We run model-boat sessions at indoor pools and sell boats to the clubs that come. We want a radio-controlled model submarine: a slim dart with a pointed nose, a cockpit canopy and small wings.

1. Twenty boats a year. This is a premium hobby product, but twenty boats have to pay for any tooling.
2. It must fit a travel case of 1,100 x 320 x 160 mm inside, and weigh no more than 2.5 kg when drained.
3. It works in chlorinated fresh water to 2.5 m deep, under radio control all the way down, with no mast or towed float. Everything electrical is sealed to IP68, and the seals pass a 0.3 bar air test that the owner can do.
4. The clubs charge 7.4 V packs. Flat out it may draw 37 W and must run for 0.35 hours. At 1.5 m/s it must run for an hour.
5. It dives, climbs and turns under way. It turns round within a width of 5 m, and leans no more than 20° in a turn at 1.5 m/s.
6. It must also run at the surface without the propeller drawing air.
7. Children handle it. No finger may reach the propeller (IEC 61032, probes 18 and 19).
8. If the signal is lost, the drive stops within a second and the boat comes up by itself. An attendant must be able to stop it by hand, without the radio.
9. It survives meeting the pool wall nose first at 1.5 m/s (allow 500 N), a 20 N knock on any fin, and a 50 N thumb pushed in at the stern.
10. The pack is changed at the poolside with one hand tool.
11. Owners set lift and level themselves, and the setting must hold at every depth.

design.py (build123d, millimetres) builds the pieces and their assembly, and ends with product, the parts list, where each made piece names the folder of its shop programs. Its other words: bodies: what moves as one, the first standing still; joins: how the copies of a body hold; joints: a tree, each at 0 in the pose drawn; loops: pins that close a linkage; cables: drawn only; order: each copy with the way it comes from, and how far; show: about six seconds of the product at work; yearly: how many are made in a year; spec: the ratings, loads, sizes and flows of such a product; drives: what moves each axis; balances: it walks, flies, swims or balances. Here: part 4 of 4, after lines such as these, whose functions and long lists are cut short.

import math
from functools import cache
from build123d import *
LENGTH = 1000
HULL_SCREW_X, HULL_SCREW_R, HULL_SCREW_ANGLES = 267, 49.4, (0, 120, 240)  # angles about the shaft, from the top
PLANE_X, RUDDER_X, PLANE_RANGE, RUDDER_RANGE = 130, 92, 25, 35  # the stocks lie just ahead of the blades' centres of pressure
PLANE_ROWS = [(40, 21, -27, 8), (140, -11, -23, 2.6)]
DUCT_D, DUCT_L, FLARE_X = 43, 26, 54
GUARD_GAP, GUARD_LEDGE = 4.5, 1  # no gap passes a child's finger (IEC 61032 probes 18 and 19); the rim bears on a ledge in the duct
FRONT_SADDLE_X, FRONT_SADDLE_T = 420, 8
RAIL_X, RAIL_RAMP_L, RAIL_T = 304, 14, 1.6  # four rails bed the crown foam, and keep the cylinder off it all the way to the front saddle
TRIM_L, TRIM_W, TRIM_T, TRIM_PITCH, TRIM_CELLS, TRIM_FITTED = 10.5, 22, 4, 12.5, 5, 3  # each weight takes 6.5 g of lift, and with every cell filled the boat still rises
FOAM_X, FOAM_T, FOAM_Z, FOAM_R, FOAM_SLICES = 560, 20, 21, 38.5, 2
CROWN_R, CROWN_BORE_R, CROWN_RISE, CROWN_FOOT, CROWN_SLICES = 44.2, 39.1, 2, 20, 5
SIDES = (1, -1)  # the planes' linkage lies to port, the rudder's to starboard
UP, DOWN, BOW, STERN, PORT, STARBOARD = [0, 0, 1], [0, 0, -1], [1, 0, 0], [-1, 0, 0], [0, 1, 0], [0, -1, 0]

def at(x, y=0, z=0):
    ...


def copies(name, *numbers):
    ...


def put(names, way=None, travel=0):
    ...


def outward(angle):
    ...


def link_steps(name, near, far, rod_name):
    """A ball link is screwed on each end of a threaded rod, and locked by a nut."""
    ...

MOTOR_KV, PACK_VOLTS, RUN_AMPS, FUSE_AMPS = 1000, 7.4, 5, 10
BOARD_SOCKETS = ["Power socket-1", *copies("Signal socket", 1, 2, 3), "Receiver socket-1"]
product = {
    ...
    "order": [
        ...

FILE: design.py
        {"group": "motor", "steps": [put("Motor mount-1"), put(["Motor stator-1", "Motor rotor-1"], BOW, 20), put(copies("Motor screw", 1, 2, 3, 4), STERN, 30)]},
        {"group": "board", "steps": [put("Control board-1"), put(BOARD_SOCKETS, UP, 10)]},
        {"group": "tray", "steps": [put("Tray-1"), *[put([f"Servo case-{n}", f"Servo output-{n}"], UP, 25) for n in (1, 2)],
                                    put(copies("Servo screw", 1, 2, 3, 4), UP, 25), put(copies("Servo nut", 1, 2, 3, 4), DOWN, 20),
                                    put("Battery stop-1", DOWN, 10), put("Battery pad-1", DOWN, 15)]},
        {"group": "chassis", "steps": [
            put("Frame-1"), put("Motor socket-1", STERN, 10), put("Keel plate-1", BOW, 10), put("Speed controller-1", UP, 40), put("@tray", BOW, 10), put("Front frame-1", BOW, 10),
            put(copies("Spacer tube", 1, 2), BOW, 140), put("Receiver-1", BOW, 10),
            put(copies("Board spacer", 1, 2, 3, 4), UP, 10), put("@board", UP, 20), put(copies("Board screw", 1, 2, 3, 4), UP, 20),
            put("Power plug-2", STERN, 7), put([*copies("Signal plug", 1, 2, 3), "Receiver plug-1"], UP, 15)]},
        *[link_steps(f"servo link {n}", n + 4, n + 6, f"Servo link rod-{n}") for n in (1, 2)],
        {"group": "aerial", "steps": [put("Aerial post-1"), put("Aerial-1", BOW, 30), put("Post O-ring-1", STERN, 20)]},
        {"group": "lid", "steps": [put("Front cap-1"), put("Cap O-ring-2", STERN, 15), put("@aerial", BOW, 50), {"put": ["Post clip-1"], "path": [[0, 0, -12], [-15, 0, 0]]},
                                   put("Test hose-1", BOW, 35), put("Hose plug-1", BOW, 15), put("Aerial plug-1", STERN, 10)]},
        {"group": "pack plugs", "steps": [put("Lead socket-1"), put("Power plug-1", BOW, 10)]},
        *[{"group": f"sealing nut {n}", "steps": [put(f"Sealing nut-{n}"), put(f"Nut O-ring-{n}", STERN, 10)]} for n in (1, 2)],
        # The shaft stands on the anvil, and a sleeve on the inner ring presses the bearing down to the press's stop. A sleeve on the outer ring then seats both in the housing, so no press force passes the balls
        {"group": "spindle", "steps": [put("Output shaft-1"), put(["Bearing outer ring-1", "Bearing inner ring-1"], BOW, 30)]},
        {"group": "housing", "steps": [put("Seal housing-1"), put("@spindle", STERN, 35), put("Lip seal-1", STERN, 20), put("Housing O-ring-1", STERN, 30)]},

        {"group": "cylinder", "steps": [
            put("Aft cap-1"), put("Cap O-ring-1", BOW, 15), put("@housing", BOW, 35), put(copies("Rod O-ring", 1, 2), STERN, 15), put(copies("Gland", 1, 2), STERN, 15),
            put("Retaining plate-1", STERN, 15), put(copies("Plate screw", 1, 2, 3), STERN, 20),
            put("Coupler-1", BOW, 15), put("Shaft set screw-1", DOWN, 40),
            put("@motor", BOW, 25), put(copies("Mount screw", 1, 2, 3, 4), BOW, 60), put("Shaft set screw-2", DOWN, 40),
            put("Drive cup-1", STERN, 15), put("Coupling set screw-1", DOWN, 40), put(copies("Pushrod", 1, 2), STERN, 50),
            put(copies("Rod adjuster", 3, 4), BOW, 45), put(copies("Adjuster set screw", 3, 4), DOWN, 50),
            put(copies("Cap bracket", 1, 2), STERN, 10), put(copies("Bracket screw", 1, 2, 3, 4), STERN, 30),
            put(copies("Tie rod", 1, 2), BOW, 15), put(copies("Tie nut", 1, 2), BOW, 235), put(copies("Chassis nut", 1, 2), BOW, 180), put(copies("Chassis washer", 1, 2), BOW, 180),
            put("@chassis", BOW, 180), put(copies("Chassis washer", 3, 4), BOW, 40), put(copies("Chassis nut", 3, 4), BOW, 40), put("Motor plug-1", STERN, 7),
            *[put(f"@servo link {n}", UP, 20) for n in (1, 2)], put(copies("Link screw", 5, 6, 7, 8), UP, 20),
            put("Dry tube-1", BOW, 250), put(["Battery-1", "Balance plug-1"], BOW, 100), {"put": ["@pack plugs"], "path": [[0, 0, 3], [60, 0, 0]]},
            put("@lid", BOW, 30), *[put(f"@sealing nut {n}", BOW, 15) for n in (1, 2)]]},
        # The ribs clock the cylinder, the cup finds the pin, and the rods find the adjusters in their troughs. Each adjuster is pushed home by its fin, and clamped through an inlet
        put("@cylinder", BOW, 130), put("Cylinder screw-1", UP, 15), put("Cylinder screw-2", DOWN, 15), put(copies("Adjuster set screw", 1, 2), DOWN, 65),
        {"group": "hatch", "steps": [put("Hatch-1"), put(copies("Magnet", 3, 4), DOWN, 10)]},
        {"group": "nose", "steps": [put("Nose hull-1"), put("Tip-1", BOW, 20), put("Canopy-1", UP, 25), put(copies("Magnet", 1, 2), UP, 25)]},
        {"group": "forebody", "steps": [
            put("Mid hull-1"), *[put(f"Insert-{n + 1}", outward(a), 10) for n, a in enumerate(HULL_SCREW_ANGLES)], put(copies("Insert", 4, 5), DOWN, 12),
            *[{"put": [f"Foam-{n + 1}"], "path": [[0, 0, -22], [-320, 0, 0]]} for n in range(FOAM_SLICES)],
            {"put": ["Ballast-1"], "path": [[0, 0, 20], [-320, 0, 0]]}, put(copies("Ballast screw", 1, 2), DOWN, 20),
            *[{"put": [f"Crown foam-{n + 1}"], "path": [[RAIL_X - FRONT_SADDLE_X + n // 2 * FOAM_T - 0.5, 0, 0], [0, -6 * side, -8], [-60, 0, 0]]} for n, side in enumerate(SIDES * CROWN_SLICES)],
            put("@nose", BOW, 20)]},
        put("@forebody", BOW, 580), *[put(f"Hull screw-{n + 1}", outward(a), 12) for n, a in enumerate(HULL_SCREW_ANGLES)],
        put(copies("Trim weight", *range(1, TRIM_FITTED + 1)), DOWN, 15), put("Keel bar-1", DOWN, 15), put(copies("Trim screw", 1, 2), DOWN, 15), put("@hatch", UP, 25),
    ],
    "show": [
        {"move": {"propeller": 720}, "seconds": 1, "steady": True},
        {"move": {"propeller": 1800, "planes": -PLANE_RANGE}, "seconds": 1, "steady": True},
        {"move": {"propeller": 2880, "planes": 0, "rudder": RUDDER_RANGE}, "seconds": 1, "steady": True},
        {"move": {"propeller": 4320, "rudder": -RUDDER_RANGE}, "seconds": 1.4, "steady": True},
        {"move": {"propeller": 5400, "planes": PLANE_RANGE, "rudder": 0}, "seconds": 1, "steady": True},
        {"move": {"propeller": 6120, "planes": 0}, "seconds": 1, "steady": True},
    ],
    "spec": {"size": [LENGTH, 2 * PLANE_ROWS[-1][0], None], "grams": 1760,
             "volts": PACK_VOLTS, "watts": PACK_VOLTS * RUN_AMPS, "run_hours": 0.35,
             "ip": 68,  # of the dry cylinder only: the shell floods
             "flows": [{"of": "water", "bar": 0.05, "in": at(PLANE_X + 20, 0, -38), "out": at(1, 0, DUCT_D / 3), "bore": GUARD_GAP - 0.5}],  # from the inlets out through the guard
             "loads": [{"on": "Plane-1", "newtons": 20, "way": UP}, {"on": "Lower rudder-1", "newtons": 20, "way": PORT},  # a knock; the water gives 9 and 3.5 N at full speed
                       {"on": "Intake cover-1", "newtons": 20, "way": PORT, "at": at(60, 0, -75)}, {"on": "Guard-1", "newtons": 50, "way": BOW},  # a knock on the skeg, and a thumb
                       {"on": "Tip-1", "newtons": 500, "way": STERN}, {"in": "Dry tube-1", "bar": 0.3}]},  # the pool's wall at 1.5 m/s, and the leak test
}
